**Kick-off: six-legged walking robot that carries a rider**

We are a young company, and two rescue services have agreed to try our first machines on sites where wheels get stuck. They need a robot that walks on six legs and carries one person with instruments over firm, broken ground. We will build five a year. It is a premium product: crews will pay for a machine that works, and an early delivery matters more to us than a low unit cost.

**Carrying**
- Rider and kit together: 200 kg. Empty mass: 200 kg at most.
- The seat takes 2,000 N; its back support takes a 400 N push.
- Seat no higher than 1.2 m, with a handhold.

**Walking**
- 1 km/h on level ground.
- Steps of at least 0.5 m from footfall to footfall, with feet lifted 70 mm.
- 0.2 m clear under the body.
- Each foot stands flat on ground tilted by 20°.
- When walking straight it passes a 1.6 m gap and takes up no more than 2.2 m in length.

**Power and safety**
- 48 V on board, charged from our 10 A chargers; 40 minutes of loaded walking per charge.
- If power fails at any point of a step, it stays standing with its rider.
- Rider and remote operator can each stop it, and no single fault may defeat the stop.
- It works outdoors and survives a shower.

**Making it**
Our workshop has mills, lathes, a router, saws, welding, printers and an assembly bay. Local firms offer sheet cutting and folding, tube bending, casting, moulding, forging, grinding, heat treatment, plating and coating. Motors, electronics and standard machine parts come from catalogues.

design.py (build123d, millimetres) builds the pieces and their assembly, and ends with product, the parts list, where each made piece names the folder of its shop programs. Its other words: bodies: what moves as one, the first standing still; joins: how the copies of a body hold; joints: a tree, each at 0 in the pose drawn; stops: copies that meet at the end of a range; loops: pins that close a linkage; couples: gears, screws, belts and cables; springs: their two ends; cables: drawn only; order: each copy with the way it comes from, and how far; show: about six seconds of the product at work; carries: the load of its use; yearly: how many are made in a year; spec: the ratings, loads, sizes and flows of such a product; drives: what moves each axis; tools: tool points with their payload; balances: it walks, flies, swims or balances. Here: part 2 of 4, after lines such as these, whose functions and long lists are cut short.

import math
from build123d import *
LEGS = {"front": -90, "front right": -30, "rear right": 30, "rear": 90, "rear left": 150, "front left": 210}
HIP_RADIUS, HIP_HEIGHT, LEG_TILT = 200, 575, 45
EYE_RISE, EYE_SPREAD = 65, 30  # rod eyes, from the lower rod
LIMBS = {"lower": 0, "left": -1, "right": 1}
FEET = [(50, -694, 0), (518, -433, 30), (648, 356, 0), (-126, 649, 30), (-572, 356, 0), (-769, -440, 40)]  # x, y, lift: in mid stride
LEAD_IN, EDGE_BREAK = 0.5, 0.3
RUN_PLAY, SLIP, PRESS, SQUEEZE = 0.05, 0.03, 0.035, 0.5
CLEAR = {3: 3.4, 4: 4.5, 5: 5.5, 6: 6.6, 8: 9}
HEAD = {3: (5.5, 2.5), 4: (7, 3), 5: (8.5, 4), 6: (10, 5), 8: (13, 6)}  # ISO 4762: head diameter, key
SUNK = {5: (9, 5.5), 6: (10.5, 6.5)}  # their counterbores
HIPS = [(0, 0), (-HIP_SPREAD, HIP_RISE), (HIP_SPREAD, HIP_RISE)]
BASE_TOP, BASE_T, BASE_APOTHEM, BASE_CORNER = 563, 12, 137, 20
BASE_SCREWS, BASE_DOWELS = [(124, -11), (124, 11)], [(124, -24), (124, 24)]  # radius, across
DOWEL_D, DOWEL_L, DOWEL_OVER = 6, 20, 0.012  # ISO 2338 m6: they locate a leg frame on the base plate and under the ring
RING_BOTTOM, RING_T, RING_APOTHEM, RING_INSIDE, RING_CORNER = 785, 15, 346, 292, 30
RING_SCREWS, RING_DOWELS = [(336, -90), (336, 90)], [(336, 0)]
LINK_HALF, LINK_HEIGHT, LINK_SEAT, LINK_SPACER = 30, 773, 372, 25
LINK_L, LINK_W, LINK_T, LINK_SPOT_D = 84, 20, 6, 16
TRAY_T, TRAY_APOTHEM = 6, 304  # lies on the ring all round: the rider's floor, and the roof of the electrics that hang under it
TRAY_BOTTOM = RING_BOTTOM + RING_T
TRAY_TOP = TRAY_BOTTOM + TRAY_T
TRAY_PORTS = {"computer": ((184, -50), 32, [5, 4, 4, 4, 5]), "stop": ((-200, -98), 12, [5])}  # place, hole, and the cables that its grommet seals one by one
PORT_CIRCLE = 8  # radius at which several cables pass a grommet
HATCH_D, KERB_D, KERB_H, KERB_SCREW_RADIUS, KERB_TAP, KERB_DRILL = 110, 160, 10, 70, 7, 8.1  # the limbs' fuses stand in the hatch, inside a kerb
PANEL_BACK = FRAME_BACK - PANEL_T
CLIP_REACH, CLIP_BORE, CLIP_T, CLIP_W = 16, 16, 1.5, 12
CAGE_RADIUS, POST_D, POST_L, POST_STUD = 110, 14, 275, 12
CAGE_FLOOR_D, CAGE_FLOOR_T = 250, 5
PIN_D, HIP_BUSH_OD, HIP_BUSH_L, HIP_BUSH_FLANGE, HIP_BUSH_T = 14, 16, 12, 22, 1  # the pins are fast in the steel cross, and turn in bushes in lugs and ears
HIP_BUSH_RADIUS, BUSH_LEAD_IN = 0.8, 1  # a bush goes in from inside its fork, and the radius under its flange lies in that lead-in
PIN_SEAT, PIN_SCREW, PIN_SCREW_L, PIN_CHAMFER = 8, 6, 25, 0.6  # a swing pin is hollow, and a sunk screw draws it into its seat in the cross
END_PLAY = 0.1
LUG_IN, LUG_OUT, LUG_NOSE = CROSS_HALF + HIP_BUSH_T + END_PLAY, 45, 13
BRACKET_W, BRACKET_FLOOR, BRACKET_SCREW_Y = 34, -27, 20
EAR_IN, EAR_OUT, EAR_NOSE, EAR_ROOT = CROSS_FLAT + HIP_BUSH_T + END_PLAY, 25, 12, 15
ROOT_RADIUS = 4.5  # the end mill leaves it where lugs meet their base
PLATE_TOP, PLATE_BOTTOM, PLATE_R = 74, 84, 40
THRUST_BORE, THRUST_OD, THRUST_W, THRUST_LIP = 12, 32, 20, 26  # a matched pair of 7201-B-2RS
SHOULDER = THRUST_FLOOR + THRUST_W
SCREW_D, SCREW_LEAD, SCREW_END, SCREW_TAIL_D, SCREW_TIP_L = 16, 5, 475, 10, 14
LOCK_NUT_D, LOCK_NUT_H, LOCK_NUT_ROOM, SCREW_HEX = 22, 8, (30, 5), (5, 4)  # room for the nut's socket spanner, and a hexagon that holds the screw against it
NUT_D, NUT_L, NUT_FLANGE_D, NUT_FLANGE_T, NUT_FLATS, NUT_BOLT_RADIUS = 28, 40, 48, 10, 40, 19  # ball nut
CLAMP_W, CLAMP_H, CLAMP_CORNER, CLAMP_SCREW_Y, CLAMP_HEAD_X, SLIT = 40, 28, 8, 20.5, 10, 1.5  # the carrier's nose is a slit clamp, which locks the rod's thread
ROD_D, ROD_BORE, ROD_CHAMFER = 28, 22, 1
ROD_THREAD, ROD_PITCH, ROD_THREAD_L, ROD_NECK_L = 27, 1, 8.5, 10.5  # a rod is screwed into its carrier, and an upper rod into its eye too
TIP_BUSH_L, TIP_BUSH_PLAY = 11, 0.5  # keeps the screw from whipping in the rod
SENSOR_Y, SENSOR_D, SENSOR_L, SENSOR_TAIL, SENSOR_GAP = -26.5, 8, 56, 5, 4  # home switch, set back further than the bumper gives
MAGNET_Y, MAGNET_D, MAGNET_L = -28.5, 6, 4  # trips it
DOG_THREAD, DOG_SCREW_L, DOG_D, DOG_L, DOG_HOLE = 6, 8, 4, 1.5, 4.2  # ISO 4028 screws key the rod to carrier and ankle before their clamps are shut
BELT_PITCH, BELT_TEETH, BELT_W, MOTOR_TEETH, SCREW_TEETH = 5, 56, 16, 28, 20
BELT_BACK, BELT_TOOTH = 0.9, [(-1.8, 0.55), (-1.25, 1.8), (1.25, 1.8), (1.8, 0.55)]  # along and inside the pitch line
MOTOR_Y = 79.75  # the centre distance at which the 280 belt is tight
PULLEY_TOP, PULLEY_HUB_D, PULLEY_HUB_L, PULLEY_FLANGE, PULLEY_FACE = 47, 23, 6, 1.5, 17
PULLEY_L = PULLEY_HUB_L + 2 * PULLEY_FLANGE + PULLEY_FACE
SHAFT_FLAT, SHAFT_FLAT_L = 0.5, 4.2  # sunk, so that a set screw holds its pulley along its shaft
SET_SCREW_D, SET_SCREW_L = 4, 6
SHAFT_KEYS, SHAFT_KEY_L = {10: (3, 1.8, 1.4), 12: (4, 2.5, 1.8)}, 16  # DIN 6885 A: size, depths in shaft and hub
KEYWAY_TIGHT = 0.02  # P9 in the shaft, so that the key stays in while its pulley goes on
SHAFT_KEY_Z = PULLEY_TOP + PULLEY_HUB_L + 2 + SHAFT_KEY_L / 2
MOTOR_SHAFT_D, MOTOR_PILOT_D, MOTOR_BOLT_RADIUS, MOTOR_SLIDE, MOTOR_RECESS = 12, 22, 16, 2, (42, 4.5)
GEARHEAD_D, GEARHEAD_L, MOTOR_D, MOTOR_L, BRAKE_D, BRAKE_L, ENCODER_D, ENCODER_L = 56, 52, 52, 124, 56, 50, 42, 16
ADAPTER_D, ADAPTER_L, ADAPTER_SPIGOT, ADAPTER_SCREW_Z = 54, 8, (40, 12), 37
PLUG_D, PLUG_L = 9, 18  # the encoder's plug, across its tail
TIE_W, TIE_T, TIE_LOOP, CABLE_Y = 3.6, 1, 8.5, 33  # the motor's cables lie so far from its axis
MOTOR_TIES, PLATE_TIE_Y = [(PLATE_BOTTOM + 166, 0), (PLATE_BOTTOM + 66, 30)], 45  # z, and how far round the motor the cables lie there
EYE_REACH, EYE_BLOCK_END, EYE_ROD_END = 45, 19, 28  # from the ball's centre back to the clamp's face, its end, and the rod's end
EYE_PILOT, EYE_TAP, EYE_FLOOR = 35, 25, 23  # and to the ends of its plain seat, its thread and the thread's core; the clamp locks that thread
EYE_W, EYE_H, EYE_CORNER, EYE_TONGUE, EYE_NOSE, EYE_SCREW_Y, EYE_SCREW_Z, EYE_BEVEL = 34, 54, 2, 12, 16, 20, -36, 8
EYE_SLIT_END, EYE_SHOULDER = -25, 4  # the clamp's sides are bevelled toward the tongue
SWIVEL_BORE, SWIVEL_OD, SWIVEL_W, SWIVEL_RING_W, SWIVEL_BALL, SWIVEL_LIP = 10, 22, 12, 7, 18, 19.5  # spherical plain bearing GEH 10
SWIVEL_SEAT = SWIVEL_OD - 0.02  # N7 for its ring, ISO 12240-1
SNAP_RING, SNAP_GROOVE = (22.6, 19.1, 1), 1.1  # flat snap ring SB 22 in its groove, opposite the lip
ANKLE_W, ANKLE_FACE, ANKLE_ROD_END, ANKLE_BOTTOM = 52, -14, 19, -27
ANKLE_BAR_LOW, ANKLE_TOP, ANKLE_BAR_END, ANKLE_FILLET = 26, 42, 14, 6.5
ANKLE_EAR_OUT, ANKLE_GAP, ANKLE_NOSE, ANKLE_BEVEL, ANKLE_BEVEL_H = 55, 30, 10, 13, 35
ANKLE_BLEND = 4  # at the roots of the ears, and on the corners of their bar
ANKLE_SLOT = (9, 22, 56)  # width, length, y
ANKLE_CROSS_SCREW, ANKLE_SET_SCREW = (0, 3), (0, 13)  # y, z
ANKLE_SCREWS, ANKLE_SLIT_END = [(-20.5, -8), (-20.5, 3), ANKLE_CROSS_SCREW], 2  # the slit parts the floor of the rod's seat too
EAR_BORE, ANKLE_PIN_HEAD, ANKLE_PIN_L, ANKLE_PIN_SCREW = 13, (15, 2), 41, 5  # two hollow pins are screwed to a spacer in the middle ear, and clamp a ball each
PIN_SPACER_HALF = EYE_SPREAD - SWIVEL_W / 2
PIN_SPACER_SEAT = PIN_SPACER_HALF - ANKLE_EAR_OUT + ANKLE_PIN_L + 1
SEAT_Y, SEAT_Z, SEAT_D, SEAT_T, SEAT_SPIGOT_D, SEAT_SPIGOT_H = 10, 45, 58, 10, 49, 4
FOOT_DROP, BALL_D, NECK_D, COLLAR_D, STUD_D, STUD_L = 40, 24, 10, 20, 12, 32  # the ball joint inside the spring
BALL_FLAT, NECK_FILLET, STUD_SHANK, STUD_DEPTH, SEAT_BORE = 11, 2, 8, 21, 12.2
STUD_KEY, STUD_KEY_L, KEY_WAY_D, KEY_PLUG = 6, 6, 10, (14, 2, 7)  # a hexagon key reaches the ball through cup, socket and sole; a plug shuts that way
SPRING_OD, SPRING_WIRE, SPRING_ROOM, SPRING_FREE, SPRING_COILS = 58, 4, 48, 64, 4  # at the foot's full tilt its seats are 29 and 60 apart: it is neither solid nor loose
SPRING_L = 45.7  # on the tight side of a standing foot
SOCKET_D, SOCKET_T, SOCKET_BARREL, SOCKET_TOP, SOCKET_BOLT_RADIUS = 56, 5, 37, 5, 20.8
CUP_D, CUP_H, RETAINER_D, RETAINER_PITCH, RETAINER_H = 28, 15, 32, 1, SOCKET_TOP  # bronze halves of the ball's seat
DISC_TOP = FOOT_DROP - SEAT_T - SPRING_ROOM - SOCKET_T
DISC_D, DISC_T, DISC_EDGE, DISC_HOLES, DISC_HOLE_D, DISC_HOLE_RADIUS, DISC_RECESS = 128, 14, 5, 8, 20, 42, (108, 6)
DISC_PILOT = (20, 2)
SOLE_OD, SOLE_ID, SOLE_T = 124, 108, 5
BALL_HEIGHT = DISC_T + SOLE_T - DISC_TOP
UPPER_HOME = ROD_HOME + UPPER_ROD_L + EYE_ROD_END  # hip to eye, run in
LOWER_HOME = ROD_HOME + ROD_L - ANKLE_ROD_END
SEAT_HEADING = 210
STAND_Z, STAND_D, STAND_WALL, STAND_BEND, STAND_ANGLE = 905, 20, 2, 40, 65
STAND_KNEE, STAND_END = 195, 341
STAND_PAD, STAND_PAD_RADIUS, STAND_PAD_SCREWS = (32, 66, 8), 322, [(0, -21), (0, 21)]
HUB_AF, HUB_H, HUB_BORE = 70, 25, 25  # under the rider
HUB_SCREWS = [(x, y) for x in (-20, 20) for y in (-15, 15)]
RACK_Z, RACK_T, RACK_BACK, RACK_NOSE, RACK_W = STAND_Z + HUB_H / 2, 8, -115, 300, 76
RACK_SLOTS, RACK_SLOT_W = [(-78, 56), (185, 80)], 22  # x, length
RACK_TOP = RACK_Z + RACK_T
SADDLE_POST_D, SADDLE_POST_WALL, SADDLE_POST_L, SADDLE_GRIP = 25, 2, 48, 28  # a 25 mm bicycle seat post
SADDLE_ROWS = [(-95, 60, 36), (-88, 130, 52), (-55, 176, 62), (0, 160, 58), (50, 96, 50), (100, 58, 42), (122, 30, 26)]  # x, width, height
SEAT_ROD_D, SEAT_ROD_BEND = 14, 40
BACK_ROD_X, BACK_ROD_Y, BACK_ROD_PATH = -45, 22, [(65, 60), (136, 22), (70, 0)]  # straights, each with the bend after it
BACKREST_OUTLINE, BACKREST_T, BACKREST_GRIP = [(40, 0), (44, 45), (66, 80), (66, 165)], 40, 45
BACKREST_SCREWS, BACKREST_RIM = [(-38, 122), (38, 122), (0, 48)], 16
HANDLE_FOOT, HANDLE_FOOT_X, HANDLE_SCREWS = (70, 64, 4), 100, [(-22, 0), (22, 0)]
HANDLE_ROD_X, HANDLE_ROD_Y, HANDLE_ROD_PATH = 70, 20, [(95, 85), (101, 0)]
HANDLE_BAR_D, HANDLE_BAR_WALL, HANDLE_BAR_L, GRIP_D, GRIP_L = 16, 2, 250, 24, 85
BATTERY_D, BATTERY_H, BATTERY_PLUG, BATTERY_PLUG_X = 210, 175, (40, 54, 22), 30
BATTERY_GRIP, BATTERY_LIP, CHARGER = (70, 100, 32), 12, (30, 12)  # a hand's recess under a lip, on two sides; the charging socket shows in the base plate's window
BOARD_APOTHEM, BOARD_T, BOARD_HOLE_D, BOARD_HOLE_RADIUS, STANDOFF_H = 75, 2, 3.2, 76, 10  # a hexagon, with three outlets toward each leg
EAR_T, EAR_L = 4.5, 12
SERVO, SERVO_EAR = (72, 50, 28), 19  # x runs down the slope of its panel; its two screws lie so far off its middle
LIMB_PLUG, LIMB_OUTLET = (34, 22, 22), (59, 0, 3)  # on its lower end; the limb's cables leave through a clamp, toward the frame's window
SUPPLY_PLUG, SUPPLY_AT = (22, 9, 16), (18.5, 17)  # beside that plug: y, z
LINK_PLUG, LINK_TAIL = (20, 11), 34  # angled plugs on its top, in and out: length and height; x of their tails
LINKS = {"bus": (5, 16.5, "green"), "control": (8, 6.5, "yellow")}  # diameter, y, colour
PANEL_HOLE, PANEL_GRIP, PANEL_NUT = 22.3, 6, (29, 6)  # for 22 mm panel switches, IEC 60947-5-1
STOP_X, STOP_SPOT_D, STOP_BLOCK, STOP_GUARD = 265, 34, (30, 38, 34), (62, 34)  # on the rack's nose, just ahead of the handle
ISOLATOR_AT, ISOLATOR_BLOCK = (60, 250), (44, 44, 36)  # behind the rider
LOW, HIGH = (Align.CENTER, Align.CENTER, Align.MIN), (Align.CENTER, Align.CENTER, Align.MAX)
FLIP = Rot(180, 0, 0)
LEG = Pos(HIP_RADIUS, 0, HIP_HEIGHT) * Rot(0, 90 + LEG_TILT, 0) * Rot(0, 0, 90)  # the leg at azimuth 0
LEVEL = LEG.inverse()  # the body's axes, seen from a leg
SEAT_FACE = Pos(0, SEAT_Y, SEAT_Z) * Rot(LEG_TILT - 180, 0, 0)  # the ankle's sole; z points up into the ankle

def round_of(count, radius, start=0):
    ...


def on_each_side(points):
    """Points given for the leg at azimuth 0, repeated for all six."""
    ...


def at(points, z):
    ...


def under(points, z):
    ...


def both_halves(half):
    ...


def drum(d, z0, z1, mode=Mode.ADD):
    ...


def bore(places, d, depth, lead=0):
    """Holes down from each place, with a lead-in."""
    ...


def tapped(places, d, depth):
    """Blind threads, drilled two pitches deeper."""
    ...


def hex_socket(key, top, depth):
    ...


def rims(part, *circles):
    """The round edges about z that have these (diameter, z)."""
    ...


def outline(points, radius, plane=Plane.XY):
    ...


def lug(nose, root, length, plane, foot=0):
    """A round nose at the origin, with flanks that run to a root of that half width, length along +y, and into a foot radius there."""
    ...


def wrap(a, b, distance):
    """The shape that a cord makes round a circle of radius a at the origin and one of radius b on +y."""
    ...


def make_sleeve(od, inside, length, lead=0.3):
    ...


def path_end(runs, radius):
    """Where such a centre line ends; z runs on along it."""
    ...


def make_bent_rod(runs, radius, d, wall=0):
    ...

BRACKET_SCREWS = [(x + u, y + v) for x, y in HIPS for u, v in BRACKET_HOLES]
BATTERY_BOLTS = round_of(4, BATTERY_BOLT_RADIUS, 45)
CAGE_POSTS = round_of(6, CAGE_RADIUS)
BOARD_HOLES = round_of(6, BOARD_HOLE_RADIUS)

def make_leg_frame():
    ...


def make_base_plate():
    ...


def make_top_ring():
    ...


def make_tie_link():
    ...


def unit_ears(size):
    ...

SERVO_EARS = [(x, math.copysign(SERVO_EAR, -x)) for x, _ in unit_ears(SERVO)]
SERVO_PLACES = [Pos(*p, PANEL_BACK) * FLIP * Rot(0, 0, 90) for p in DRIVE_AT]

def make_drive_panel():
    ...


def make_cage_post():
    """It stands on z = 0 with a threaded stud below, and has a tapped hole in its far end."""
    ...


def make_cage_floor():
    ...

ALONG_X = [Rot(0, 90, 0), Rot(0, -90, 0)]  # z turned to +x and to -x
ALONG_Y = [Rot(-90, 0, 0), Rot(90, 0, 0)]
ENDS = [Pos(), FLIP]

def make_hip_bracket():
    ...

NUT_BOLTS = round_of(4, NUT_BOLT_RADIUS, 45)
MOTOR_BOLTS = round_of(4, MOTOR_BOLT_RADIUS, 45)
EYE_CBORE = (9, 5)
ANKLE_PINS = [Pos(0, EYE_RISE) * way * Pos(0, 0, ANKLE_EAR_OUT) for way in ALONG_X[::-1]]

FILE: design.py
def make_rod_eye():
    root = EYE_H / 2 - EYE_BEVEL
    with BuildPart() as eye:
        with BuildSketch(Plane((0, 0, 0), (0, 1, 0), (-1, 0, 0))) as side:
            add(lug(EYE_NOSE, root, EYE_BLOCK_END, Plane.XY))
            Polygon(*both_halves([(root, EYE_BLOCK_END), (EYE_H / 2, EYE_BLOCK_END + EYE_BEVEL), (EYE_H / 2, EYE_REACH)]), align=None)
            fillet([v for v in side.vertices() if math.isclose(abs(v.X), root)], ROOT_RADIUS)
        extrude(amount=EYE_W / 2, both=True)
        chamfer(eye.edges().filter_by(Axis.Z).filter_by(lambda edge: abs(edge.center().Y) > root), EYE_CORNER)
        with Locations(*[(s * (EYE_TONGUE + EYE_W) / 2, 0, -EYE_BLOCK_END) for s in (-1, 1)]):  # leaves the tongue
            Box(EYE_W, EYE_H, EYE_REACH, align=LOW, mode=Mode.SUBTRACT)
        with BuildSketch(Plane.XZ):
            with Locations(*[(s * EYE_W / 2, -EYE_BLOCK_END) for s in (-1, 1)]):
                RegularPolygon(EYE_SHOULDER, 4)
        extrude(amount=EYE_H, both=True, mode=Mode.SUBTRACT)
        mouth = under([(0, 0)], -EYE_REACH)
        bore(mouth, ROD_D, EYE_REACH - EYE_PILOT, LEAD_IN)
        bore(mouth, ROD_THREAD, EYE_REACH - EYE_TAP)
        bore(mouth, ROD_THREAD - ROD_PITCH, EYE_REACH - EYE_FLOOR)
        face = ALONG_X[0] * Pos(0, 0, EYE_TONGUE / 2)
        bore([face], SWIVEL_LIP, EYE_TONGUE)
        bore([face], SWIVEL_SEAT, (EYE_TONGUE + SWIVEL_RING_W) / 2, LEAD_IN)
        bore([ALONG_X[0] * Pos(0, 0, SWIVEL_RING_W / 2 + SNAP_GROOVE)], SNAP_RING[0], SNAP_GROOVE)
        with Locations((0, 0, EYE_SLIT_END)):
            Box(SLIT, EYE_H, EYE_REACH, align=HIGH, mode=Mode.SUBTRACT)
        screws = [Pos(EYE_W / 2, s * EYE_SCREW_Y, EYE_SCREW_Z) * ALONG_X[0] for s in (-1, 1)]
        bore(screws, 5, EYE_W)
        bore(screws, CLEAR[5], EYE_W / 2)
        bore(screws, *EYE_CBORE)
    return eye.part


def make_ankle():
    sole = lambda u, up=0: tuple((SEAT_FACE * Pos(0, -u, up)).position)[1:]
    toe = ANKLE_W / 2
    front, heel = [rise / math.sin(math.radians(LEG_TILT)) for rise in (ANKLE_TOP - sole(toe)[0], ANKLE_BOTTOM - SEAT_Y)]
    side = [(ANKLE_BOTTOM, ANKLE_FACE), (ANKLE_TOP, ANKLE_FACE), sole(toe, front), sole(toe), sole(heel)]
    ear = lug(ANKLE_NOSE, ANKLE_BAR_END, EYE_RISE - ANKLE_TOP, Plane((0, EYE_RISE, 0), (0, 0, 1), (1, 0, 0)))
    with BuildPart() as ankle:
        extrude(outline(side, 0, Plane.YZ), toe, both=True)
        with BuildSketch(Plane(SEAT_FACE)):  # the toe's corners are cut to follow the spring seat
            for s in (-1, 1):
                Polygon((s * (toe - ANKLE_BEVEL - 1), -toe - 1), (s * (toe + 1), ANKLE_BEVEL + 1 - toe), (s * (toe + 1), -toe - 1), align=None)
        extrude(amount=ANKLE_BEVEL_H, mode=Mode.SUBTRACT)
        extrude(ear, EYE_SPREAD - ANKLE_GAP / 2 + ANKLE_BLEND, both=True)
        fillet(ankle.edges().filter_by(Axis.X).sort_by_distance((0, ANKLE_TOP, ANKLE_BAR_END))[0], ANKLE_FILLET)
        with BuildSketch(Plane.XY.offset(ANKLE_FACE)) as bar:
            with Locations((0, ANKLE_BAR_LOW)):
                Rectangle(2 * ANKLE_EAR_OUT, ANKLE_TOP - ANKLE_BAR_LOW, align=(Align.CENTER, Align.MIN))
            fillet(bar.vertices().group_by(Axis.Y)[0], ANKLE_BLEND)
        extrude(amount=ANKLE_BAR_END - ANKLE_FACE)
        extrude(ear, ANKLE_EAR_OUT, both=True)
        with BuildSketch(Plane.XY.offset(ANKLE_FACE)):  # the gaps between the three ears
            with Locations(*[(s * EYE_SPREAD, ANKLE_TOP) for s in (-1, 1)]):
                RectangleRounded(ANKLE_GAP, EYE_RISE, ANKLE_BLEND, align=(Align.CENTER, Align.MIN))
        extrude(amount=ANKLE_BAR_END - ANKLE_FACE + ANKLE_FILLET, mode=Mode.SUBTRACT)
        with BuildSketch(Plane.XY.offset(ANKLE_FACE)):
            with Locations((0, ANKLE_SLOT[2])):
                SlotOverall(ANKLE_SLOT[1], ANKLE_SLOT[0], rotation=90)
        extrude(amount=ANKLE_BAR_END - ANKLE_FACE + ANKLE_FILLET, mode=Mode.SUBTRACT)
        bore(ANKLE_PINS, EAR_BORE, ANKLE_EAR_OUT)
        bore(ANKLE_PINS, ANKLE_PIN_HEAD[0] + 0.5, ANKLE_PIN_HEAD[1] + END_PLAY)
        bore([pin * Pos(0, 0, -ANKLE_PIN_HEAD[1] - END_PLAY) for pin in ANKLE_PINS], EAR_BORE, LEAD_IN, LEAD_IN)
        bore(under([(0, 0)], ANKLE_FACE), ROD_D, ANKLE_ROD_END - ANKLE_FACE, LEAD_IN)
        with Locations((0, ANKLE_SLIT_END, 0)):
            Box(SLIT, 40, 100, align=(Align.CENTER, Align.MAX, Align.CENTER), mode=Mode.SUBTRACT)
        clamp = [Pos(-toe, y, z) * ALONG_X[1] for y, z in ANKLE_SCREWS]
        bore(clamp, 6, ANKLE_W)
        bore(clamp, CLEAR[6], toe)
        bore([Pos(toe, *ANKLE_SET_SCREW) * ALONG_X[0]], DOG_THREAD, toe)
        tapped([SEAT_FACE * FLIP], STUD_D, STUD_DEPTH)
    return ankle.part


def make_ankle_pin():
    """Its outer end is z = 0, and its shoulder bears on the ball."""
    (head, head_l), shoulder = ANKLE_PIN_HEAD, EYE_SPREAD + SWIVEL_W / 2 - ANKLE_EAR_OUT
    with BuildPart() as pin:
        drum(head, -head_l, 0)
        drum(EAR_BORE - SLIP, shoulder, 0)
        drum(SWIVEL_BORE - SLIP, -ANKLE_PIN_L, 0)
        chamfer(rims(pin, (EAR_BORE - SLIP, shoulder)), 0.3)
        chamfer(rims(pin, (SWIVEL_BORE - SLIP, -ANKLE_PIN_L)), PIN_CHAMFER)
        bore([Pos()], CLEAR[ANKLE_PIN_SCREW], ANKLE_PIN_L)
        bore([Pos()], *SUNK[ANKLE_PIN_SCREW])
    return pin.part


def make_pin_spacer():
    with BuildPart() as spacer:
        drum(EAR_BORE - RUN_PLAY, -PIN_SPACER_HALF, PIN_SPACER_HALF)
        chamfer(spacer.edges().filter_by(GeomType.CIRCLE), 0.3)
        bore([way * Pos(0, 0, PIN_SPACER_HALF) for way in ENDS], SWIVEL_BORE, PIN_SPACER_SEAT)
        drum(ANKLE_PIN_SCREW, -PIN_SPACER_HALF, PIN_SPACER_HALF, Mode.SUBTRACT)
    return spacer.part


def make_spring_seat():
    """z = 0 lies on the ankle. The stud's collar clamps it there, and so preloads the spring."""
    with BuildPart() as seat:
        drum(SEAT_D, -SEAT_T, 0)
        drum(SEAT_SPIGOT_D, -SEAT_T - SEAT_SPIGOT_H, -SEAT_T)
        chamfer(rims(seat, (SEAT_D, 0), (SEAT_SPIGOT_D, -SEAT_T - SEAT_SPIGOT_H)), 1)
        bore(under([(0, 0)], -SEAT_T - SEAT_SPIGOT_H), SEAT_BORE, SEAT_T + SEAT_SPIGOT_H, LEAD_IN)
    return seat.part


COLLAR_TOP = FOOT_DROP - SEAT_T - SEAT_SPIGOT_H


def make_ball_stud():
    """The ball's centre is the origin."""
    r, neck, collar, top = BALL_D / 2, NECK_D / 2, COLLAR_D / 2, COLLAR_TOP + STUD_L
    flat, rise, shank = math.sqrt(r**2 - BALL_FLAT**2), math.sqrt(r**2 - neck**2), STUD_D / 2
    with BuildPart() as stud:
        with BuildSketch(Plane.XZ) as half:
            with BuildLine():
                ThreePointArc((flat, -BALL_FLAT), (r, 0), (neck, rise))
                Polyline((neck, rise), (neck, COLLAR_TOP - 9), (collar, COLLAR_TOP - 4), (collar, COLLAR_TOP), (shank, COLLAR_TOP),
                         (shank, top - 1.3), (shank - 1.3, top), (0, top), (0, -BALL_FLAT), (flat, -BALL_FLAT))
            make_face()
            fillet([v for v in half.vertices() if math.isclose(v.X, neck)], NECK_FILLET)
        revolve()
        hex_socket(STUD_KEY, STUD_KEY_L - BALL_FLAT, STUD_KEY_L)
        bore(under([(0, 0)], -BALL_FLAT), STUD_KEY, STUD_KEY_L + 1)  # room for the broach's chips
    return stud.part


SOCKET_BOLTS = round_of(4, SOCKET_BOLT_RADIUS, 22.5)


def make_foot_socket():
    floor = DISC_TOP + SOCKET_T
    with BuildPart() as socket:
        drum(DISC_PILOT[0] - 0.1, DISC_TOP - DISC_PILOT[1], DISC_TOP)
        drum(SOCKET_D, DISC_TOP, floor)
        drum(SEAT_SPIGOT_D, floor, floor + SEAT_SPIGOT_H)
        drum(SOCKET_BARREL, floor, SOCKET_TOP)
        chamfer(rims(socket, (SOCKET_BARREL, SOCKET_TOP), (SEAT_SPIGOT_D, floor + SEAT_SPIGOT_H), (DISC_PILOT[0] - 0.1, DISC_TOP - DISC_PILOT[1])), LEAD_IN)
        top = [Pos(0, 0, SOCKET_TOP)]
        bore(top, KEY_WAY_D, SOCKET_TOP - DISC_TOP + DISC_PILOT[1])
        bore(top, CUP_D, SOCKET_TOP + CUP_H)
        bore(top, RETAINER_D - RETAINER_PITCH, SOCKET_TOP + 3)
        bore(top, RETAINER_D, SOCKET_TOP + 1)
        bore(under(SOCKET_BOLTS, DISC_TOP), 4, SOCKET_T + SEAT_SPIGOT_H)
    return socket.part


def make_ball_cup():
    with BuildPart() as cup:
        drum(CUP_D - RUN_PLAY, -CUP_H, 0)
        chamfer(rims(cup, (CUP_D - RUN_PLAY, -CUP_H)), LEAD_IN)
        Sphere((BALL_D + RUN_PLAY) / 2, mode=Mode.SUBTRACT)
        drum(KEY_WAY_D, -CUP_H, 0, Mode.SUBTRACT)
    return cup.part


RETAINER_HOLES = round_of(2, 13.5)


def make_ball_retainer():
    with BuildPart() as retainer:
        drum(RETAINER_D, 0, RETAINER_H)
        chamfer(retainer.edges().filter_by(GeomType.CIRCLE), 0.7)
        Sphere((BALL_D + RUN_PLAY) / 2, mode=Mode.SUBTRACT)
        bore(at(RETAINER_HOLES, RETAINER_H), 2, 2)
    return retainer.part


def make_foot_disc():
    """z = 0 is its top."""
    with BuildPart() as disc:
        drum(DISC_D, -DISC_T, 0)
        fillet(rims(disc, (DISC_D, 0)), DISC_EDGE)
        chamfer(rims(disc, (DISC_D, -DISC_T)), 1.5)
        bore(under([(0, 0)], -DISC_T), *DISC_RECESS)
        bore([Pos()], DISC_PILOT[0], DISC_T, LEAD_IN)
        bore(at(round_of(DISC_HOLES, DISC_HOLE_RADIUS), 0), DISC_HOLE_D, DISC_T)
        bore(at(SOCKET_BOLTS, 0), CLEAR[4], DISC_T)
    return disc.part


def make_sole():
    return make_sleeve(SOLE_OD, SOLE_ID, SOLE_T, 0)


def make_foot_spring():
    return make_sleeve(SPRING_OD, SPRING_OD - 2 * SPRING_WIRE, SPRING_L, 0)


# ---------------------------------------------------------------- seat
STAND_DROP = STAND_Z - RING_BOTTOM - RING_T - STAND_PAD[2] - STAND_D / 2
STAND_SLOPE = (STAND_DROP - 2 * STAND_BEND * (1 - math.cos(math.radians(STAND_ANGLE)))) / math.sin(math.radians(STAND_ANGLE))
STAND_TOE = STAND_END - STAND_KNEE - 2 * STAND_BEND * math.sin(math.radians(STAND_ANGLE)) - STAND_SLOPE * math.cos(math.radians(STAND_ANGLE))
STAND_PATH = [(STAND_KNEE - HUB_AF / 2, -STAND_ANGLE), (STAND_SLOPE, STAND_ANGLE), (STAND_TOE, 0)]


def make_stand_leg():
    return make_bent_rod(STAND_PATH, STAND_BEND, STAND_D, STAND_WALL)


def make_pad(size, screws):
    with BuildPart() as pad:
        with BuildSketch():
            RectangleRounded(*size[:2], 8)
        extrude(amount=size[2])
        bore(at(screws, size[2]), CLEAR[6], size[2])
    return pad.part


def make_stand_pad():
    return make_pad(STAND_PAD, STAND_PAD_SCREWS)


def make_stand_hub():
    with BuildPart() as hub:
        with BuildSketch():
            RegularPolygon(HUB_AF / 2, 6, major_radius=False, rotation=30)
            Circle(HUB_BORE / 2, mode=Mode.SUBTRACT)
        extrude(amount=HUB_H)
        bore(at(HUB_SCREWS, HUB_H), 6, HUB_H)
    return hub.part


HANDLE_HOLES = [(HANDLE_FOOT_X + x, y) for x, y in HANDLE_SCREWS]


def make_seat_rack():
    with BuildPart() as rack:
        with BuildSketch():
            with Locations(((RACK_BACK + RACK_NOSE) / 2, 0)):
                RectangleRounded(RACK_NOSE - RACK_BACK, RACK_W, 12)
            for x, length in RACK_SLOTS:
                with Locations((x, 0)):
                    SlotOverall(length, RACK_SLOT_W, mode=Mode.SUBTRACT)
            with Locations((STOP_X, 0)):
                Circle(PANEL_HOLE / 2, mode=Mode.SUBTRACT)
            Circle(5, mode=Mode.SUBTRACT)  # drains the post
        extrude(amount=RACK_T)
        bore(at(HUB_SCREWS, RACK_T), CLEAR[6], RACK_T)
        bore(at(HANDLE_HOLES, RACK_T), 6, RACK_T)
        bore(under([(STOP_X, 0)], 0), STOP_SPOT_D, RACK_T - PANEL_GRIP)
    return rack.part


def make_saddle_post():
    return make_sleeve(SADDLE_POST_D, SADDLE_POST_D - 2 * SADDLE_POST_WALL, SADDLE_POST_L, 0)


def make_back_rod():
    return make_bent_rod(BACK_ROD_PATH, SEAT_ROD_BEND, SEAT_ROD_D)


def make_handle_rod():
    return make_bent_rod(HANDLE_ROD_PATH, SEAT_ROD_BEND, SEAT_ROD_D)


def make_handle_foot():
    return make_pad(HANDLE_FOOT, HANDLE_SCREWS)

def make_handle_bar():
    return make_sleeve(HANDLE_BAR_D, HANDLE_BAR_D - 2 * HANDLE_BAR_WALL, HANDLE_BAR_L, 0)


def make_distribution_board():
    with BuildPart() as board:
        with BuildSketch():
            RegularPolygon(BOARD_APOTHEM, 6, major_radius=False)
        extrude(amount=BOARD_T)
        bore(at(BOARD_HOLES, BOARD_T), BOARD_HOLE_D, BOARD_T)
    return board.part


# ---------------------------------------------------------------- bought pieces
def make_cap_screw(d, length):
    head, key = HEAD[d]
    with BuildPart() as screw:
        drum(d, -length, 0)
        drum(head, 0, d)
        chamfer(rims(screw, (head, d)), d / 10)
        hex_socket(key, d, 0.55 * d)
    return screw.part


def make_button_screw(d, length):
    """ISO 7380."""
    rim, height = 0.95 * d, 0.55 * d
    with BuildPart() as screw:
        with BuildSketch(Plane.XZ):
            with BuildLine():
                Polyline((0.38 * d, height), (0, height), (0, -length), (d / 2, -length), (d / 2, 0), (rim, 0), (rim, 0.4))
                RadiusArc((rim, 0.4), (0.38 * d, height), -1.1 * d)
            make_face()
        revolve()
        hex_socket(0.6 * d, height, 0.4 * d)
    return screw.part


def make_dog_screw():
    """ISO 4028; z = 0 is the shoulder above its dog."""
    top = DOG_SCREW_L - DOG_L
    with BuildPart() as screw:
        drum(DOG_THREAD, 0, top)
        drum(DOG_D - 0.1, -DOG_L, 0)
        hex_socket(DOG_THREAD / 2, top, 3.5)
    return screw.part


def make_dowel():
    with BuildPart() as dowel:
        drum(DOWEL_D + DOWEL_OVER, 0, DOWEL_L)
        chamfer(dowel.edges().filter_by(GeomType.CIRCLE), 0.6)
    return dowel.part


def make_thumb_screw():
    """DIN 464 M4 x 12."""
    with BuildPart() as screw:
        drum(16, 6, 9.5)
        chamfer(screw.edges().filter_by(GeomType.CIRCLE), 0.4)
        with PolarLocations(8, 46):
            Box(0.6, 0.6, 10, rotation=(0, 0, 45), align=LOW, mode=Mode.SUBTRACT)
        drum(8, 0, 6)
        drum(4, -12, 0)
    return screw.part


def make_home_magnet():
    with BuildPart() as magnet:
        drum(MAGNET_D - RUN_PLAY, 0, MAGNET_L)
    return magnet.part


def make_hip_bush():
    with BuildPart() as bush:
        drum(HIP_BUSH_OD + PRESS, HIP_BUSH_T - HIP_BUSH_L, 0)
        drum(HIP_BUSH_FLANGE, 0, HIP_BUSH_T)
        chamfer(rims(bush, (HIP_BUSH_OD + PRESS, HIP_BUSH_T - HIP_BUSH_L), (HIP_BUSH_FLANGE, HIP_BUSH_T)), 0.4)
        fillet(rims(bush, (HIP_BUSH_OD + PRESS, 0)), HIP_BUSH_RADIUS)
        drum(PIN_D, -HIP_BUSH_L, HIP_BUSH_T, Mode.SUBTRACT)
    return bush.part


def make_thrust_ring(od, inside, seal=None):
    # Two rings side by side; balls and seals are one piece with the outer ones
    with BuildPart() as ring:
        for k in range(2):
            drum(od, k * THRUST_W / 2, (k + 1) * THRUST_W / 2)
        drum(inside, 0, THRUST_W, Mode.SUBTRACT)
        if seal:
            bore([FLIP, Pos(0, 0, THRUST_W)], *seal)
    return ring.part


def key_place(d):
    """The floor of a shaft's keyway, on its -x side; z points outward."""
    return Pos(SHAFT_KEYS[d][1] - d / 2, 0, SHAFT_KEY_Z) * ALONG_X[1]


def make_shaft_key(d, under=0):
    with BuildPart() as key:
        with BuildSketch():
            SlotOverall(SHAFT_KEY_L, SHAFT_KEYS[d][0] - under)
        extrude(amount=SHAFT_KEYS[d][0])
    return key.part


def pulley_seat(d, z=0):
    """A keyway, and opposite it a sunk flat for the set screw; the limb's z = 0 lies at z."""
    add(Pos(0, 0, z) * key_place(d) * make_shaft_key(d, KEYWAY_TIGHT), mode=Mode.SUBTRACT)
    with Locations((d / 2 - SHAFT_FLAT + 2, 0, z + PULLEY_TOP + PULLEY_HUB_L / 2)):
        Box(4, d, SHAFT_FLAT_L, mode=Mode.SUBTRACT)


def make_ball_screw():
    tip = SCREW_END + SCREW_TIP_L
    with BuildPart() as screw:
        drum(SCREW_TAIL_D, PULLEY_TOP, SHOULDER)
        drum(THRUST_BORE, PULLEY_TOP + PULLEY_L, SHOULDER)
        drum(SCREW_D, SHOULDER, SCREW_END)  # the ball thread, at its major diameter
        drum(SCREW_TAIL_D + PRESS, SCREW_END, tip)
        chamfer(rims(screw, (SCREW_TAIL_D, PULLEY_TOP), (SCREW_TAIL_D + PRESS, tip)), LEAD_IN)
        with BuildSketch(Plane.XY.offset(SCREW_END + TIP_BUSH_L)):  # circlip groove
            Circle(SCREW_TAIL_D)
            Circle(4.8, mode=Mode.SUBTRACT)
        extrude(amount=1.1, mode=Mode.SUBTRACT)
        pulley_seat(SCREW_TAIL_D)
        hex_socket(SCREW_HEX[0], PULLEY_TOP + SCREW_HEX[1], SCREW_HEX[1])
    return screw.part


def make_ball_nut():
    """z = 0 is the flange's face that the carrier lies on."""
    with BuildPart() as nut:
        drum(NUT_FLANGE_D, -NUT_FLANGE_T, 0)
        Box(NUT_FLATS, NUT_FLANGE_D + 1, NUT_FLANGE_T, align=HIGH, mode=Mode.INTERSECT)
        drum(NUT_D, 0, NUT_L)
        chamfer(rims(nut, (NUT_D, NUT_L)), 0.8)
        drum(SCREW_D + 0.4, -NUT_FLANGE_T, NUT_L, Mode.SUBTRACT)
        bore(at(NUT_BOLTS + round_of(2, NUT_BOLT_RADIUS, 90), 0), CLEAR[5], NUT_FLANGE_T)  # DIN 69051 form B: four of its six holes are used
    return nut.part


def make_lock_nut():
    with BuildPart() as nut:
        drum(LOCK_NUT_D, -LOCK_NUT_H, -1)
        drum(17, -1, 0)  # bears on the inner ring only
        drum(THRUST_BORE, -LOCK_NUT_H, 0, Mode.SUBTRACT)
        with PolarLocations(LOCK_NUT_D / 2, 4):
            Box(4, 3, 2 * LOCK_NUT_H, mode=Mode.SUBTRACT)
    return nut.part


def make_circlip():
    with BuildPart() as clip:
        with BuildSketch():
            with Locations((0, 0.4)):
                Circle(6.2)
            with Locations((-2.7, -6), (2.7, -6)):
                RectangleRounded(3, 4, 1)
                Circle(0.75, mode=Mode.SUBTRACT)
            Circle(4.8, mode=Mode.SUBTRACT)
            Rectangle(2.4, 10, align=(Align.CENTER, Align.MAX), mode=Mode.SUBTRACT)
        extrude(amount=1)
    return clip.part


def pitch_radius(teeth):
    return teeth * BELT_PITCH / (2 * math.pi)


def make_pulley(teeth, inside, flange=0, access=()):
    """z = 0 is the hub's end."""
    tips, (key, _, keyway) = pitch_radius(teeth) - 0.6, SHAFT_KEYS[inside]
    with BuildPart() as pulley:
        drum(PULLEY_HUB_D, 0, PULLEY_HUB_L)
        with BuildSketch(Plane.XY.offset(PULLEY_HUB_L)):
            Circle(tips)
            with PolarLocations(tips, teeth):
                Polygon((0.3, 2.1), (-1.35, 1.35), (-1.35, -1.35), (0.3, -2.1), align=None, mode=Mode.SUBTRACT)
        extrude(amount=PULLEY_L - PULLEY_HUB_L)
        for z in (PULLEY_HUB_L, PULLEY_L - flange) if flange else ():
            drum(round(2 * tips + 5), z, z + flange)
        drum(inside, 0, PULLEY_L, Mode.SUBTRACT)
        Box(inside / 2 + keyway, key, PULLEY_L, align=(Align.MAX, Align.CENTER, Align.MIN), mode=Mode.SUBTRACT)
        bore([Pos(PULLEY_HUB_D / 2, 0, PULLEY_HUB_L / 2) * ALONG_X[0]], SET_SCREW_D, PULLEY_HUB_D / 2)
        if access:  # the hexagon key reaches the motor's screws through these
            bore(at(access, PULLEY_L), 4.5, PULLEY_L)
    return pulley.part


def make_set_screw():
    """ISO 4026; z = 0 is its top."""
    with BuildPart() as screw:
        drum(SET_SCREW_D, -SET_SCREW_L, 0)
        chamfer(rims(screw, (SET_SCREW_D, -SET_SCREW_L)), 0.45)
        hex_socket(SET_SCREW_D / 2, 0, 2)
    return screw.part


def belt_point(s, depth):
    """The point that lies s along the belt's pitch line from its -y end, and depth inside it."""
    small, large = pitch_radius(SCREW_TEETH), pitch_radius(MOTOR_TEETH)
    lean = math.asin((large - small) / MOTOR_Y)
    wrapped, run = small * (math.pi / 2 - lean), MOTOR_Y * math.cos(lean)
    along = min(max(abs(s) - wrapped, 0), run)
    turn = min(abs(s), wrapped) / small + max(abs(s) - wrapped - run, 0) / large
    centre, radius = MOTOR_Y * along / run, small + (large - small) * along / run - depth
    return math.copysign(1, s) * radius * math.sin(turn), centre - radius * math.cos(turn)


def make_belt():
    """Round the screw's pulley at the origin and the motor's on +y."""
    teeth = [belt_point(k * BELT_PITCH + s, depth) for k in range(-BELT_TEETH // 2, BELT_TEETH // 2) for s, depth in BELT_TOOTH]
    with BuildPart() as belt:
        with BuildSketch():
            add(wrap(pitch_radius(SCREW_TEETH) + BELT_BACK, pitch_radius(MOTOR_TEETH) + BELT_BACK, MOTOR_Y))
            Polygon(*teeth, align=None, mode=Mode.SUBTRACT)
        extrude(amount=BELT_W / 2, both=True)
    return belt.part


ADAPTER_SCREWS = [Rot(0, 0, a) * Pos(GEARHEAD_D / 2, 0, ADAPTER_SCREW_Z) * ALONG_X[0] for a in range(45, 360, 90)]


def make_gearhead():
    """The motor's pieces have z = 0 on the gearhead's mounting face."""
    end = GEARHEAD_L - ADAPTER_L
    with BuildPart() as gearhead:
        drum(MOTOR_PILOT_D, -3, 0)
        drum(GEARHEAD_D, 0, end)
        chamfer(rims(gearhead, (GEARHEAD_D, 0), (GEARHEAD_D, end)), 1)
        with BuildSketch(Plane.XY.offset(ADAPTER_SCREW_Z - 9)):  # seam of the ring gear
            Circle(GEARHEAD_D)
            Circle(GEARHEAD_D / 2 - 0.6, mode=Mode.SUBTRACT)
        extrude(amount=1, mode=Mode.SUBTRACT)
        bore([Pos(0, 0, -3) * FLIP], MOTOR_SHAFT_D + RUN_PLAY, 23)
        bore([Pos(0, 0, 12) * FLIP], MOTOR_SHAFT_D + 6.1, 8)
        bore(under(MOTOR_BOLTS, 0), 4, 9)
        bore([Pos(0, 0, end)], *ADAPTER_SPIGOT)
        bore(ADAPTER_SCREWS, 6, GEARHEAD_D / 4)
    return gearhead.part


def make_motor_adapter():
    # Its four screws are one piece with it
    start = GEARHEAD_L - ADAPTER_L
    with BuildPart() as adapter:
        drum(ADAPTER_D, start, GEARHEAD_L)
        chamfer(adapter.edges().filter_by(GeomType.CIRCLE), 0.8)
        drum(ADAPTER_SPIGOT[0], start - ADAPTER_SPIGOT[1], start)
        with Locations(*ADAPTER_SCREWS):
            Cylinder(HEAD[3][0] / 2, GEARHEAD_D / 4, align=HIGH)
        with BuildSketch(*[Plane(screw) for screw in ADAPTER_SCREWS]):
            RegularPolygon(HEAD[3][1] / 2, 6, major_radius=False)
        extrude(amount=-2, mode=Mode.SUBTRACT)
    return adapter.part


def make_motor_shaft():
    with BuildPart() as shaft:
        drum(MOTOR_SHAFT_D, PULLEY_TOP - PLATE_BOTTOM, 12.05)
        drum(MOTOR_SHAFT_D + 6, 12.05, 19.95)
        chamfer(rims(shaft, (MOTOR_SHAFT_D, PULLEY_TOP - PLATE_BOTTOM)), LEAD_IN)
        pulley_seat(MOTOR_SHAFT_D, -PLATE_BOTTOM)
    return shaft.part


def make_motor():
    with BuildPart() as motor:
        drum(MOTOR_D, GEARHEAD_L, GEARHEAD_L + MOTOR_L)
        chamfer(motor.edges().filter_by(GeomType.CIRCLE), 0.8)
    return motor.part


def make_brake():
    start = GEARHEAD_L + MOTOR_L
    with BuildPart() as brake:
        drum(BRAKE_D, start, start + BRAKE_L)
        chamfer(brake.edges().filter_by(GeomType.CIRCLE), 1)
        with BuildSketch(Plane.XZ.offset(-BRAKE_D / 2)):  # window over the power socket
            with Locations((0, start + BRAKE_L / 2)):
                RectangleRounded(24, 26, 4)
        extrude(amount=6, mode=Mode.SUBTRACT)
        bore(at(round_of(4, BRAKE_D / 2 - 3.5, 45), start + BRAKE_L), 3.5, 3)
    return brake.part


def make_encoder():
    start = GEARHEAD_L + MOTOR_L + BRAKE_L
    with BuildPart() as encoder:
        drum(ENCODER_D, start, start + ENCODER_L)
        fillet(rims(encoder, (ENCODER_D, start + ENCODER_L)), 3)
        with Locations((0, 0, start + ENCODER_L)):  # keyed socket
            Box(6, 10, 5, align=HIGH, mode=Mode.SUBTRACT)
    return encoder.part


def make_encoder_plug():
    """An angled plug; z = 0 lies on the encoder's tail, and the cable leaves toward +y."""
    with BuildPart() as plug:
        with Locations(Pos(0, -PLUG_D, PLUG_D / 2) * ALONG_Y[0]):
            Cylinder(PLUG_D / 2, PLUG_D + PLUG_L, align=LOW)
        fillet(plug.edges().filter_by(GeomType.CIRCLE), 1.2)
        Box(6, 10, 10)
    return plug.part


def make_cable_tie():
    """Round the motor and the two cables that lie on +y."""
    with BuildPart() as tie:
        with BuildSketch():
            add(wrap(MOTOR_D / 2 + TIE_T, TIE_LOOP + TIE_T, CABLE_Y))
            add(wrap(MOTOR_D / 2, TIE_LOOP, CABLE_Y), mode=Mode.SUBTRACT)
        extrude(amount=TIE_W / 2, both=True)
        with Locations((0, CABLE_Y + TIE_LOOP + 3)):
            Box(6, 5, 6)
    return tie.part


PLATE_WAIST = 37.4  # half the drive plate's width, between housing and gearhead
PLATE_TIE = Pos(0, PLATE_TIE_Y, (PLATE_TOP + PLATE_BOTTOM) / 2)


def make_plate_tie():
    """Round the drive plate's waist and the two cables that pass it on +x."""
    with BuildPart() as tie:
        with BuildSketch(Plane.XZ):
            for grow, mode in ((TIE_T, Mode.ADD), (0, Mode.SUBTRACT)):
                with Locations((TIE_LOOP / 2, 0)):
                    Rectangle(2 * (PLATE_WAIST + grow) + TIE_LOOP, PLATE_BOTTOM - PLATE_TOP + 2 * grow, mode=mode)
                with Locations((PLATE_WAIST + TIE_LOOP, 0)):
                    Circle(TIE_LOOP + grow, mode=mode)
        extrude(amount=TIE_W / 2, both=True)
        with Locations((PLATE_WAIST + 2 * TIE_LOOP + 3, 0)):
            Box(5, 6, 6)
    return tie.part


def make_home_switch():
    """z = 0 is the sensing face."""
    with BuildPart() as switch:
        drum(SENSOR_D, SENSOR_TAIL - SENSOR_L, 0)
        drum(SENSOR_D - 1.5, -SENSOR_L, 0)
    return switch.part


def make_switch_nut():
    with BuildPart() as nut:
        with BuildSketch():
            RegularPolygon(13 / 2, 6, major_radius=False)
            Circle(SENSOR_D / 2, mode=Mode.SUBTRACT)
        extrude(amount=4)
    return nut.part


def make_swivel_ball():
    with BuildPart() as ball:
        Sphere(SWIVEL_BALL / 2)
        Box(SWIVEL_OD, SWIVEL_OD, SWIVEL_W, mode=Mode.INTERSECT)
        Cylinder(SWIVEL_BORE / 2, SWIVEL_W, mode=Mode.SUBTRACT)
    return ball.part


def make_swivel_ring():
    with BuildPart() as ring:
        Cylinder(SWIVEL_OD / 2, SWIVEL_RING_W)
        chamfer(ring.edges().filter_by(GeomType.CIRCLE), 0.3)
        Sphere((SWIVEL_BALL + RUN_PLAY) / 2, mode=Mode.SUBTRACT)
    return ring.part


def make_snap_ring():
    with BuildPart() as ring:
        add(make_sleeve(*SNAP_RING, 0))
        Box(4, SWIVEL_OD, SWIVEL_W, align=(Align.CENTER, Align.MIN, Align.CENTER), mode=Mode.SUBTRACT)
    return ring.part


def make_saddle():
    """z = 0 is the top of its post."""
    with BuildPart() as saddle:
        for x, width, height in SADDLE_ROWS:
            with BuildSketch(Plane.YZ.offset(x)):
                with Locations((0, 34)):
                    RectangleRounded(width, height, 0.42 * height)
        loft()
        drum(SADDLE_POST_D + 14, -SADDLE_GRIP, 20)  # clamp
        with Locations((-52, -42, -12), (-52, 42, -12)):  # springs
            Cylinder(15, 32, align=LOW)
        with Locations((-52, 0, -12), (-30, 0, -12)):
            Box(30, 90, 6)
        bore(under([(0, 0)], -SADDLE_GRIP), SADDLE_POST_D, SADDLE_GRIP)
    return saddle.part


def make_backrest():
    """It stands on z = 0, with x across."""
    back = Plane.XZ.offset(BACKREST_T / 2)
    with BuildPart() as pad:
        extrude(outline(both_halves(BACKREST_OUTLINE), 16, Plane.XZ), BACKREST_T / 2, both=True)
        fillet(pad.edges().group_by(Axis.Y)[0] + pad.edges().group_by(Axis.Y)[-1], 10)
        bore(under([(-BACK_ROD_Y, 0), (BACK_ROD_Y, 0)], 0), SEAT_ROD_D, BACKREST_GRIP)
        with BuildSketch(back):  # the sunk panel of its back, with three screws
            add(outline(both_halves(BACKREST_OUTLINE), 20))
            offset(amount=-BACKREST_RIM)
        extrude(amount=-2, mode=Mode.SUBTRACT)
        bore([Location(back) * p for p in at(BACKREST_SCREWS, 0)], 9, 6)
    return pad.part


def make_grip():
    with BuildPart() as grip:
        drum(GRIP_D, -GRIP_L, 4)
        fillet(grip.edges().filter_by(GeomType.CIRCLE), 3)
        drum(HANDLE_BAR_D - SQUEEZE, -GRIP_L, 0, Mode.SUBTRACT)
    return grip.part


def make_battery():
    with BuildPart() as battery:
        drum(BATTERY_D, 0, BATTERY_H)
        fillet(battery.edges().filter_by(GeomType.CIRCLE), 5)
        with Locations((BATTERY_PLUG_X, 0, BATTERY_H)):  # keyed, two poles
            Box(*BATTERY_PLUG, align=LOW)
        with Locations(*[(s * BATTERY_D / 2, 0, BATTERY_H - BATTERY_LIP) for s in (-1, 1)]):
            Box(*BATTERY_GRIP, align=HIGH, mode=Mode.SUBTRACT)
        drum(CHARGER[0], -CHARGER[1], 0)  # with its dust cap shut
        fillet(rims(battery, (CHARGER[0], -CHARGER[1])), 3)
        bore(under(BATTERY_BOLTS, 0), 6, 14)
    return battery.part


def make_cased_unit(size, fins=0):
    """An electronic unit with two mounting ears along x, and a keyed socket strip on each of its ends."""
    length, width, height = size
    with BuildPart() as unit:
        with BuildSketch():
            RectangleRounded(length + 2 * EAR_L, width, 4)
        extrude(amount=EAR_T)
        with BuildSketch():
            RectangleRounded(length, width, 4)
        extrude(amount=height)
        if fins:
            with Locations((0, 0, height)):
                with GridLocations(0, width / (fins + 1), 1, fins):
                    Box(length, width / (2 * fins + 2), 10, mode=Mode.SUBTRACT)
        with Locations(*[(s * length / 2, 0, height * 0.55) for s in (-1, 1)]):
            Box(3, width * 0.7, 9)
        bore(at(unit_ears(size), EAR_T), CLEAR[4], EAR_T)
    return unit.part


def make_panel_switch(guard=None):
    """Body of a 22 mm panel switch; z = 0 is the panel's front."""
    with BuildPart() as body:
        if guard:
            d, height = guard
            drum(d, 0, height)
            drum(d - 6, 2, height, Mode.SUBTRACT)
            with Locations((0, 0, height)):  # gaps for the fingers that turn the head free
                Box(d / 2, 2 * d, height / 2, align=HIGH, mode=Mode.SUBTRACT)
        drum(29.5, 0, 11)
        fillet(rims(body, (29.5, 11)), 1.2)
        drum(22, -PANEL_GRIP - PANEL_NUT[1] - 2, 0)
        bore([Pos(0, 0, 11)], 18.1, 7)
        bore([Pos(0, 0, 6.1)], 20.1, 2.1)
    return body.part


def make_switch_block(size):
    top = -PANEL_GRIP - PANEL_NUT[1]
    with BuildPart() as block:
        drum(PANEL_NUT[0], top, -PANEL_GRIP)
        with Locations((0, 0, top)):
            Box(*size, align=HIGH)
        drum(22, top - 3, 0, Mode.SUBTRACT)
    return block.part


def make_stop_head():
    with BuildPart() as head:
        drum(18, 9, 20)
        drum(40, 20, 39)
        fillet(rims(head, (40, 39)), 9.5)
    return head.part


def make_isolator_key():
    with BuildPart() as key:
        drum(18, 4, 22)
        drum(20, 4, 6)
        with Locations((0, 0, 20)):
            Box(46, 10, 16, align=LOW)
        fillet(key.edges().filter_by(Axis.Y).group_by(Axis.Z)[-1], 6)
    return key.part


def make_servo_drive():
    # Its keyed plugs are drawn in their sockets, as one piece with it
    length, width, height = SERVO
    end = (Align.MIN, Align.CENTER, Align.CENTER)
    with BuildPart() as drive:
        with BuildSketch():
            RectangleRounded(length + 2 * EAR_L, width, 4)
        extrude(amount=EAR_T)
        with BuildSketch():
            RectangleRounded(length, width, 3)
        extrude(amount=height)
        with Locations((-length / 4, 0, height)):  # fins
            with GridLocations(0, width / 6, 1, 5):
                Box(length / 2, width / 12, 10, mode=Mode.SUBTRACT)
        with Locations((length / 2, 0, (EAR_T + height) / 2)):
            Box(*LIMB_PLUG, align=end)
        with Locations(LIMB_OUTLET):
            Cylinder(CLIP_BORE / 2 + 2, height / 2, align=LOW)
        with Locations((length / 2 - 3, *SUPPLY_AT)):
            Box(*SUPPLY_PLUG, align=end)
        for d, y, _ in LINKS.values():
            with Locations(*[(LINK_TAIL, s * y, height) for s in (-1, 1)]):
                Box(LINK_PLUG[0], d + 3, LINK_PLUG[1], align=(Align.MAX, Align.CENTER, Align.MIN))
        bore(at(SERVO_EARS, EAR_T), CLEAR[4], EAR_T)
    return drive.part


def grommet_holes(name):
    count = len(TRAY_PORTS[name][2])
    return round_of(count, PORT_CIRCLE * (count > 1), 190)


def make_grommet(name):
    _, hole, leads = TRAY_PORTS[name]
    with BuildPart() as grommet:
        drum(hole + 6, TRAY_T, TRAY_T + 2.5)
        drum(hole + 3, -2.5, 0)
        chamfer(rims(grommet, (hole + 6, TRAY_T + 2.5), (hole + 3, -2.5)), 1.5)
        drum(hole + SQUEEZE, 0, TRAY_T)
        for place, d in zip(at(grommet_holes(name), TRAY_T + 2.5), leads):
            bore([place], d, TRAY_T + 5)
    return grommet.part


def make_cable_clip():
    """Its tab lies on z = 0, with the screw at the origin and the loop on +y."""
    outside = CLIP_BORE / 2 + CLIP_T
    with BuildPart() as clip:
        with BuildSketch(Plane.YZ):
            with Locations((CLIP_REACH, outside)):
                Circle(outside)
            with Locations((-CLIP_W / 2, 0)):
                Rectangle(CLIP_REACH + CLIP_W / 2, CLIP_T, align=Align.MIN)
            with Locations((CLIP_REACH, outside)):
                Circle(CLIP_BORE / 2, mode=Mode.SUBTRACT)
        extrude(amount=CLIP_W / 2, both=True)
        bore([Pos(0, 0, CLIP_T)], CLEAR[5], CLIP_T)
    return clip.part


def make_foot_plug():
    """z = 0 lies on the rim of its hole."""
    head, head_l, stem_l = KEY_PLUG
    with BuildPart() as plug:
        drum(KEY_WAY_D + SQUEEZE, 0, stem_l)
        drum(head, -head_l, 0)
        chamfer(rims(plug, (KEY_WAY_D + SQUEEZE, stem_l), (head, -head_l)), 1)
    return plug.part


def make_tube_plug():
    with BuildPart() as plug:
        drum(STAND_D - 2 * STAND_WALL + SQUEEZE, -11, 0)
        drum(STAND_D, 0, 4)
        fillet(rims(plug, (STAND_D, 4)), 2)
    return plug.part


def make_standoff():
    with BuildPart() as standoff:
        with BuildSketch():
            RegularPolygon(2.75, 6, major_radius=False)
        extrude(amount=STANDOFF_H)
        drum(3, -TRAY_T, 0)
        bore([Pos(0, 0, STANDOFF_H)], 3, 7)
    return standoff.part


# ---------------------------------------------------------------- pose
BALL = (SEAT_FACE * Pos(0, 0, -FOOT_DROP)).position  # the foot's ball, seen from the ankle


def spot(place, x=0, y=0, z=0):
    return [round(v, 4) for v in (place * Pos(x, y, z)).position]


def way(place, x=0, y=0, z=0):
    return [round(v, 7) for v in (place * Pos(x, y, z)).position - place.position]


def aimed(hip, target, offset=0):
    """Swing and lift of a hip, and the limb's length, that put a point, offset from the limb's axis along y, on the target."""
    p = (hip.inverse() * Pos(target)).position
    swing, lift = math.atan2(p.X, p.Z), math.asin(p.Y / p.length) - math.asin(offset / p.length)
    return math.degrees(swing), math.degrees(lift), math.sqrt(p.length**2 - offset**2)


def leg_pose(azimuth, x, y, lift):
    """Places of one leg's limbs, ankle and foot, for a foot at x, y and so high above the floor."""
    frame, target, limbs = Rot(0, 0, azimuth) * LEG, Vector(x, y, BALL_HEIGHT + lift), []
    for (name, side), hip_at in zip(LIMBS.items(), HIPS):
        hip = frame * Pos(*hip_at)
        if side:
            swing, rise, length = aimed(hip, (ankle * Pos(side * EYE_SPREAD, EYE_RISE)).position)
        else:
            swing, rise, length = aimed(hip, target, BALL.Y)
            length -= BALL.Z
        cross = hip * Rot(0, swing, 0)
        yoke = cross * Rot(-rise, 0, 0)
        if not side:
            ankle = yoke * Pos(0, 0, length)
        barrel = yoke * Rot(0, 0, 0 if side else -90)  # the lower limb carries its motor on its right
        out = length - (UPPER_HOME if side else LOWER_HOME)
        limbs.append(dict(name=name, side=side, frame=frame, hip=hip, cross=cross, yoke=yoke, barrel=barrel, swing=swing, rise=rise, out=out, ankle=ankle,
                          rod=barrel * Pos(0, 0, out), end=yoke * Pos(0, 0, length), motor=barrel * Pos(0, MOTOR_Y, PLATE_BOTTOM)))
    seat = ankle * SEAT_FACE
    ball = seat * Pos(0, 0, -FOOT_DROP)
    lean = math.degrees(math.acos(way(seat, z=1)[2])) * (not lift)  # a standing foot lies flat; the spring centres a lifted one
    tip = lambda place, angle: Location(place.position) * Location((0, 0, 0), Vector(way(seat, z=1)).cross(Vector(0, 0, 1)), angle) * Location((0, 0, 0), place.orientation)
    foot = tip(ball, lean)
    middle = (seat * Pos(0, 0, -SEAT_T)).position / 2 + (foot * Pos(0, 0, DISC_TOP + SOCKET_T)).position / 2
    return dict(frame=frame, limbs=limbs, ankle=ankle, seat=seat, foot=foot, spring=tip(Location(middle, seat.orientation), lean / 2) * Pos(0, 0, -SPRING_L / 2))


legs = [dict(leg_pose(azimuth, *foot), name=name) for (name, azimuth), foot in zip(LEGS.items(), FEET)]
limbs = [dict(limb, name=f"{leg['name']} {limb['name']}") for leg in legs for limb in leg["limbs"]]
uppers, lowers = [limb for limb in limbs if limb["side"]], [limb for limb in limbs if not limb["side"]]
corners = [Rot(0, 0, azimuth + 30) * Pos(LINK_SEAT, 0, LINK_HEIGHT) * ALONG_X[0] * Rot(0, 0, 90) for azimuth in LEGS.values()]
frames = [Rot(0, 0, azimuth) * LEG for azimuth in LEGS.values()]
servos = [frame * place for frame in frames for place in SERVO_PLACES]
SEAT = Rot(0, 0, SEAT_HEADING)
BASE_BOTTOM, RING_TOP = BASE_TOP - BASE_T, RING_BOTTOM + RING_T
POST_END = BASE_BOTTOM - POST_L
BOARD = Pos(0, 0, TRAY_BOTTOM - STANDOFF_H) * FLIP
STOP, ISOLATOR = SEAT * Pos(STOP_X, 0, RACK_TOP), Rot(0, 0, ISOLATOR_AT[0]) * Pos(ISOLATOR_AT[1], 0, TRAY_TOP) * Rot(0, 0, 90)
KERB_TOP = TRAY_TOP + KERB_H
BACK_RODS = SEAT * Pos(BACK_ROD_X, 0, RACK_TOP + SEAT_ROD_D / 2) * Rot(0, 0, 180)
BACKREST = BACK_RODS * path_end(BACK_ROD_PATH, SEAT_ROD_BEND) * Pos(0, 0, -BACKREST_GRIP)
HANDLE_RODS = SEAT * Pos(HANDLE_ROD_X, 0, RACK_TOP + HANDLE_FOOT[2] + SEAT_ROD_D / 2)
HANDLE_BAR = HANDLE_RODS * path_end(HANDLE_ROD_PATH, SEAT_ROD_BEND) * Pos(0, 0, HANDLE_BAR_D / 2) * ALONG_X[0]
HIP_BUSHES = [(fork, w * Pos(0, 0, face) * FLIP) for fork, ways, face in (("hip", ALONG_Y, LUG_IN), ("yoke", ALONG_X, EAR_IN)) for w in ways]
SET_SCREWS = [Pos(d / 2 - SHAFT_FLAT + SET_SCREW_L, y, PULLEY_TOP + PULLEY_HUB_L / 2) * ALONG_X[0] for y, d in ((0, SCREW_TAIL_D), (MOTOR_Y, MOTOR_SHAFT_D))]
DOWELS = [LEVEL * p * Pos(0, 0, -DOWEL_L / 2) for p in at(BASE_DOWELS, BASE_TOP) + at(RING_DOWELS, RING_BOTTOM)]


def slides(leg, foot):
    """Values of a leg's three slides that put its foot at x, y and lift."""
    return {f"{leg['name']} {now['name']}": round(then["out"] - now["out"], 1) for now, then in zip(leg["limbs"], leg_pose(LEGS[leg["name"]], *foot)["limbs"])}


def on(members, key, part, *places):
    """Copies of a piece on each limb or leg."""
    return [member[key] * place * part for member in members for place in places or [Pos()]]


def motor_ties(limb):
    """A limb's cables come round its motor to the outer side, or on a lower limb to the underside."""
    return [limb["barrel"] * Pos(0, MOTOR_Y, z) * Rot(0, 0, -turn * (limb["side"] or 1)) for z, turn in MOTOR_TIES]


def each(part, places):
    return [place * part for place in places]


if __name__ == "__main__":
    assembly = Compound(children=[
        Pos(0, 0, BASE_BOTTOM) * make_base_plate(),  # Base plate-1
        *each(make_leg_frame(), frames),  # Leg frame
        *each(make_cap_screw(8, 25), under(on_each_side(BASE_SCREWS), BASE_BOTTOM)),  # Base screw
        *each(make_dowel(), [f * p for f in frames for p in DOWELS]),  # Dowel

        Pos(0, 0, RING_BOTTOM) * make_top_ring(),  # Top ring-1
        *each(make_cap_screw(6, 25), at(on_each_side(RING_SCREWS), RING_TOP)),  # Ring screw
        *each(make_tie_link(), [c * Pos(0, 0, LINK_SPACER) for c in corners]),  # Tie link
        *each(make_sleeve(12, 6.4, LINK_SPACER), [c * Pos(s * LINK_HALF, 0) for c in corners for s in (-1, 1)]),  # Link spacer
        *each(make_cap_screw(6, 45), [c * Pos(s * LINK_HALF, 0, LINK_SPACER + LINK_T) for c in corners for s in (-1, 1)]),  # Link screw
        *each(make_hip_bracket(), [f * Pos(*p) for f in frames for p in HIPS]),  # Hip bracket
        *each(make_cap_screw(8, 25), [f * p for f in frames for p in at(BRACKET_SCREWS, BRACKET_FLOOR)]),  # Bracket screw
        *each(make_cage_post(), under(CAGE_POSTS, BASE_BOTTOM)),  # Cage post
        Pos(0, 0, POST_END - CAGE_FLOOR_T) * make_cage_floor(),  # Cage floor-1
        *each(make_cap_screw(6, 16), under(CAGE_POSTS, POST_END - CAGE_FLOOR_T)),  # Cage screw

        *each(make_drive_panel(), [f * Pos(0, 0, PANEL_BACK) for f in frames]),  # Drive panel
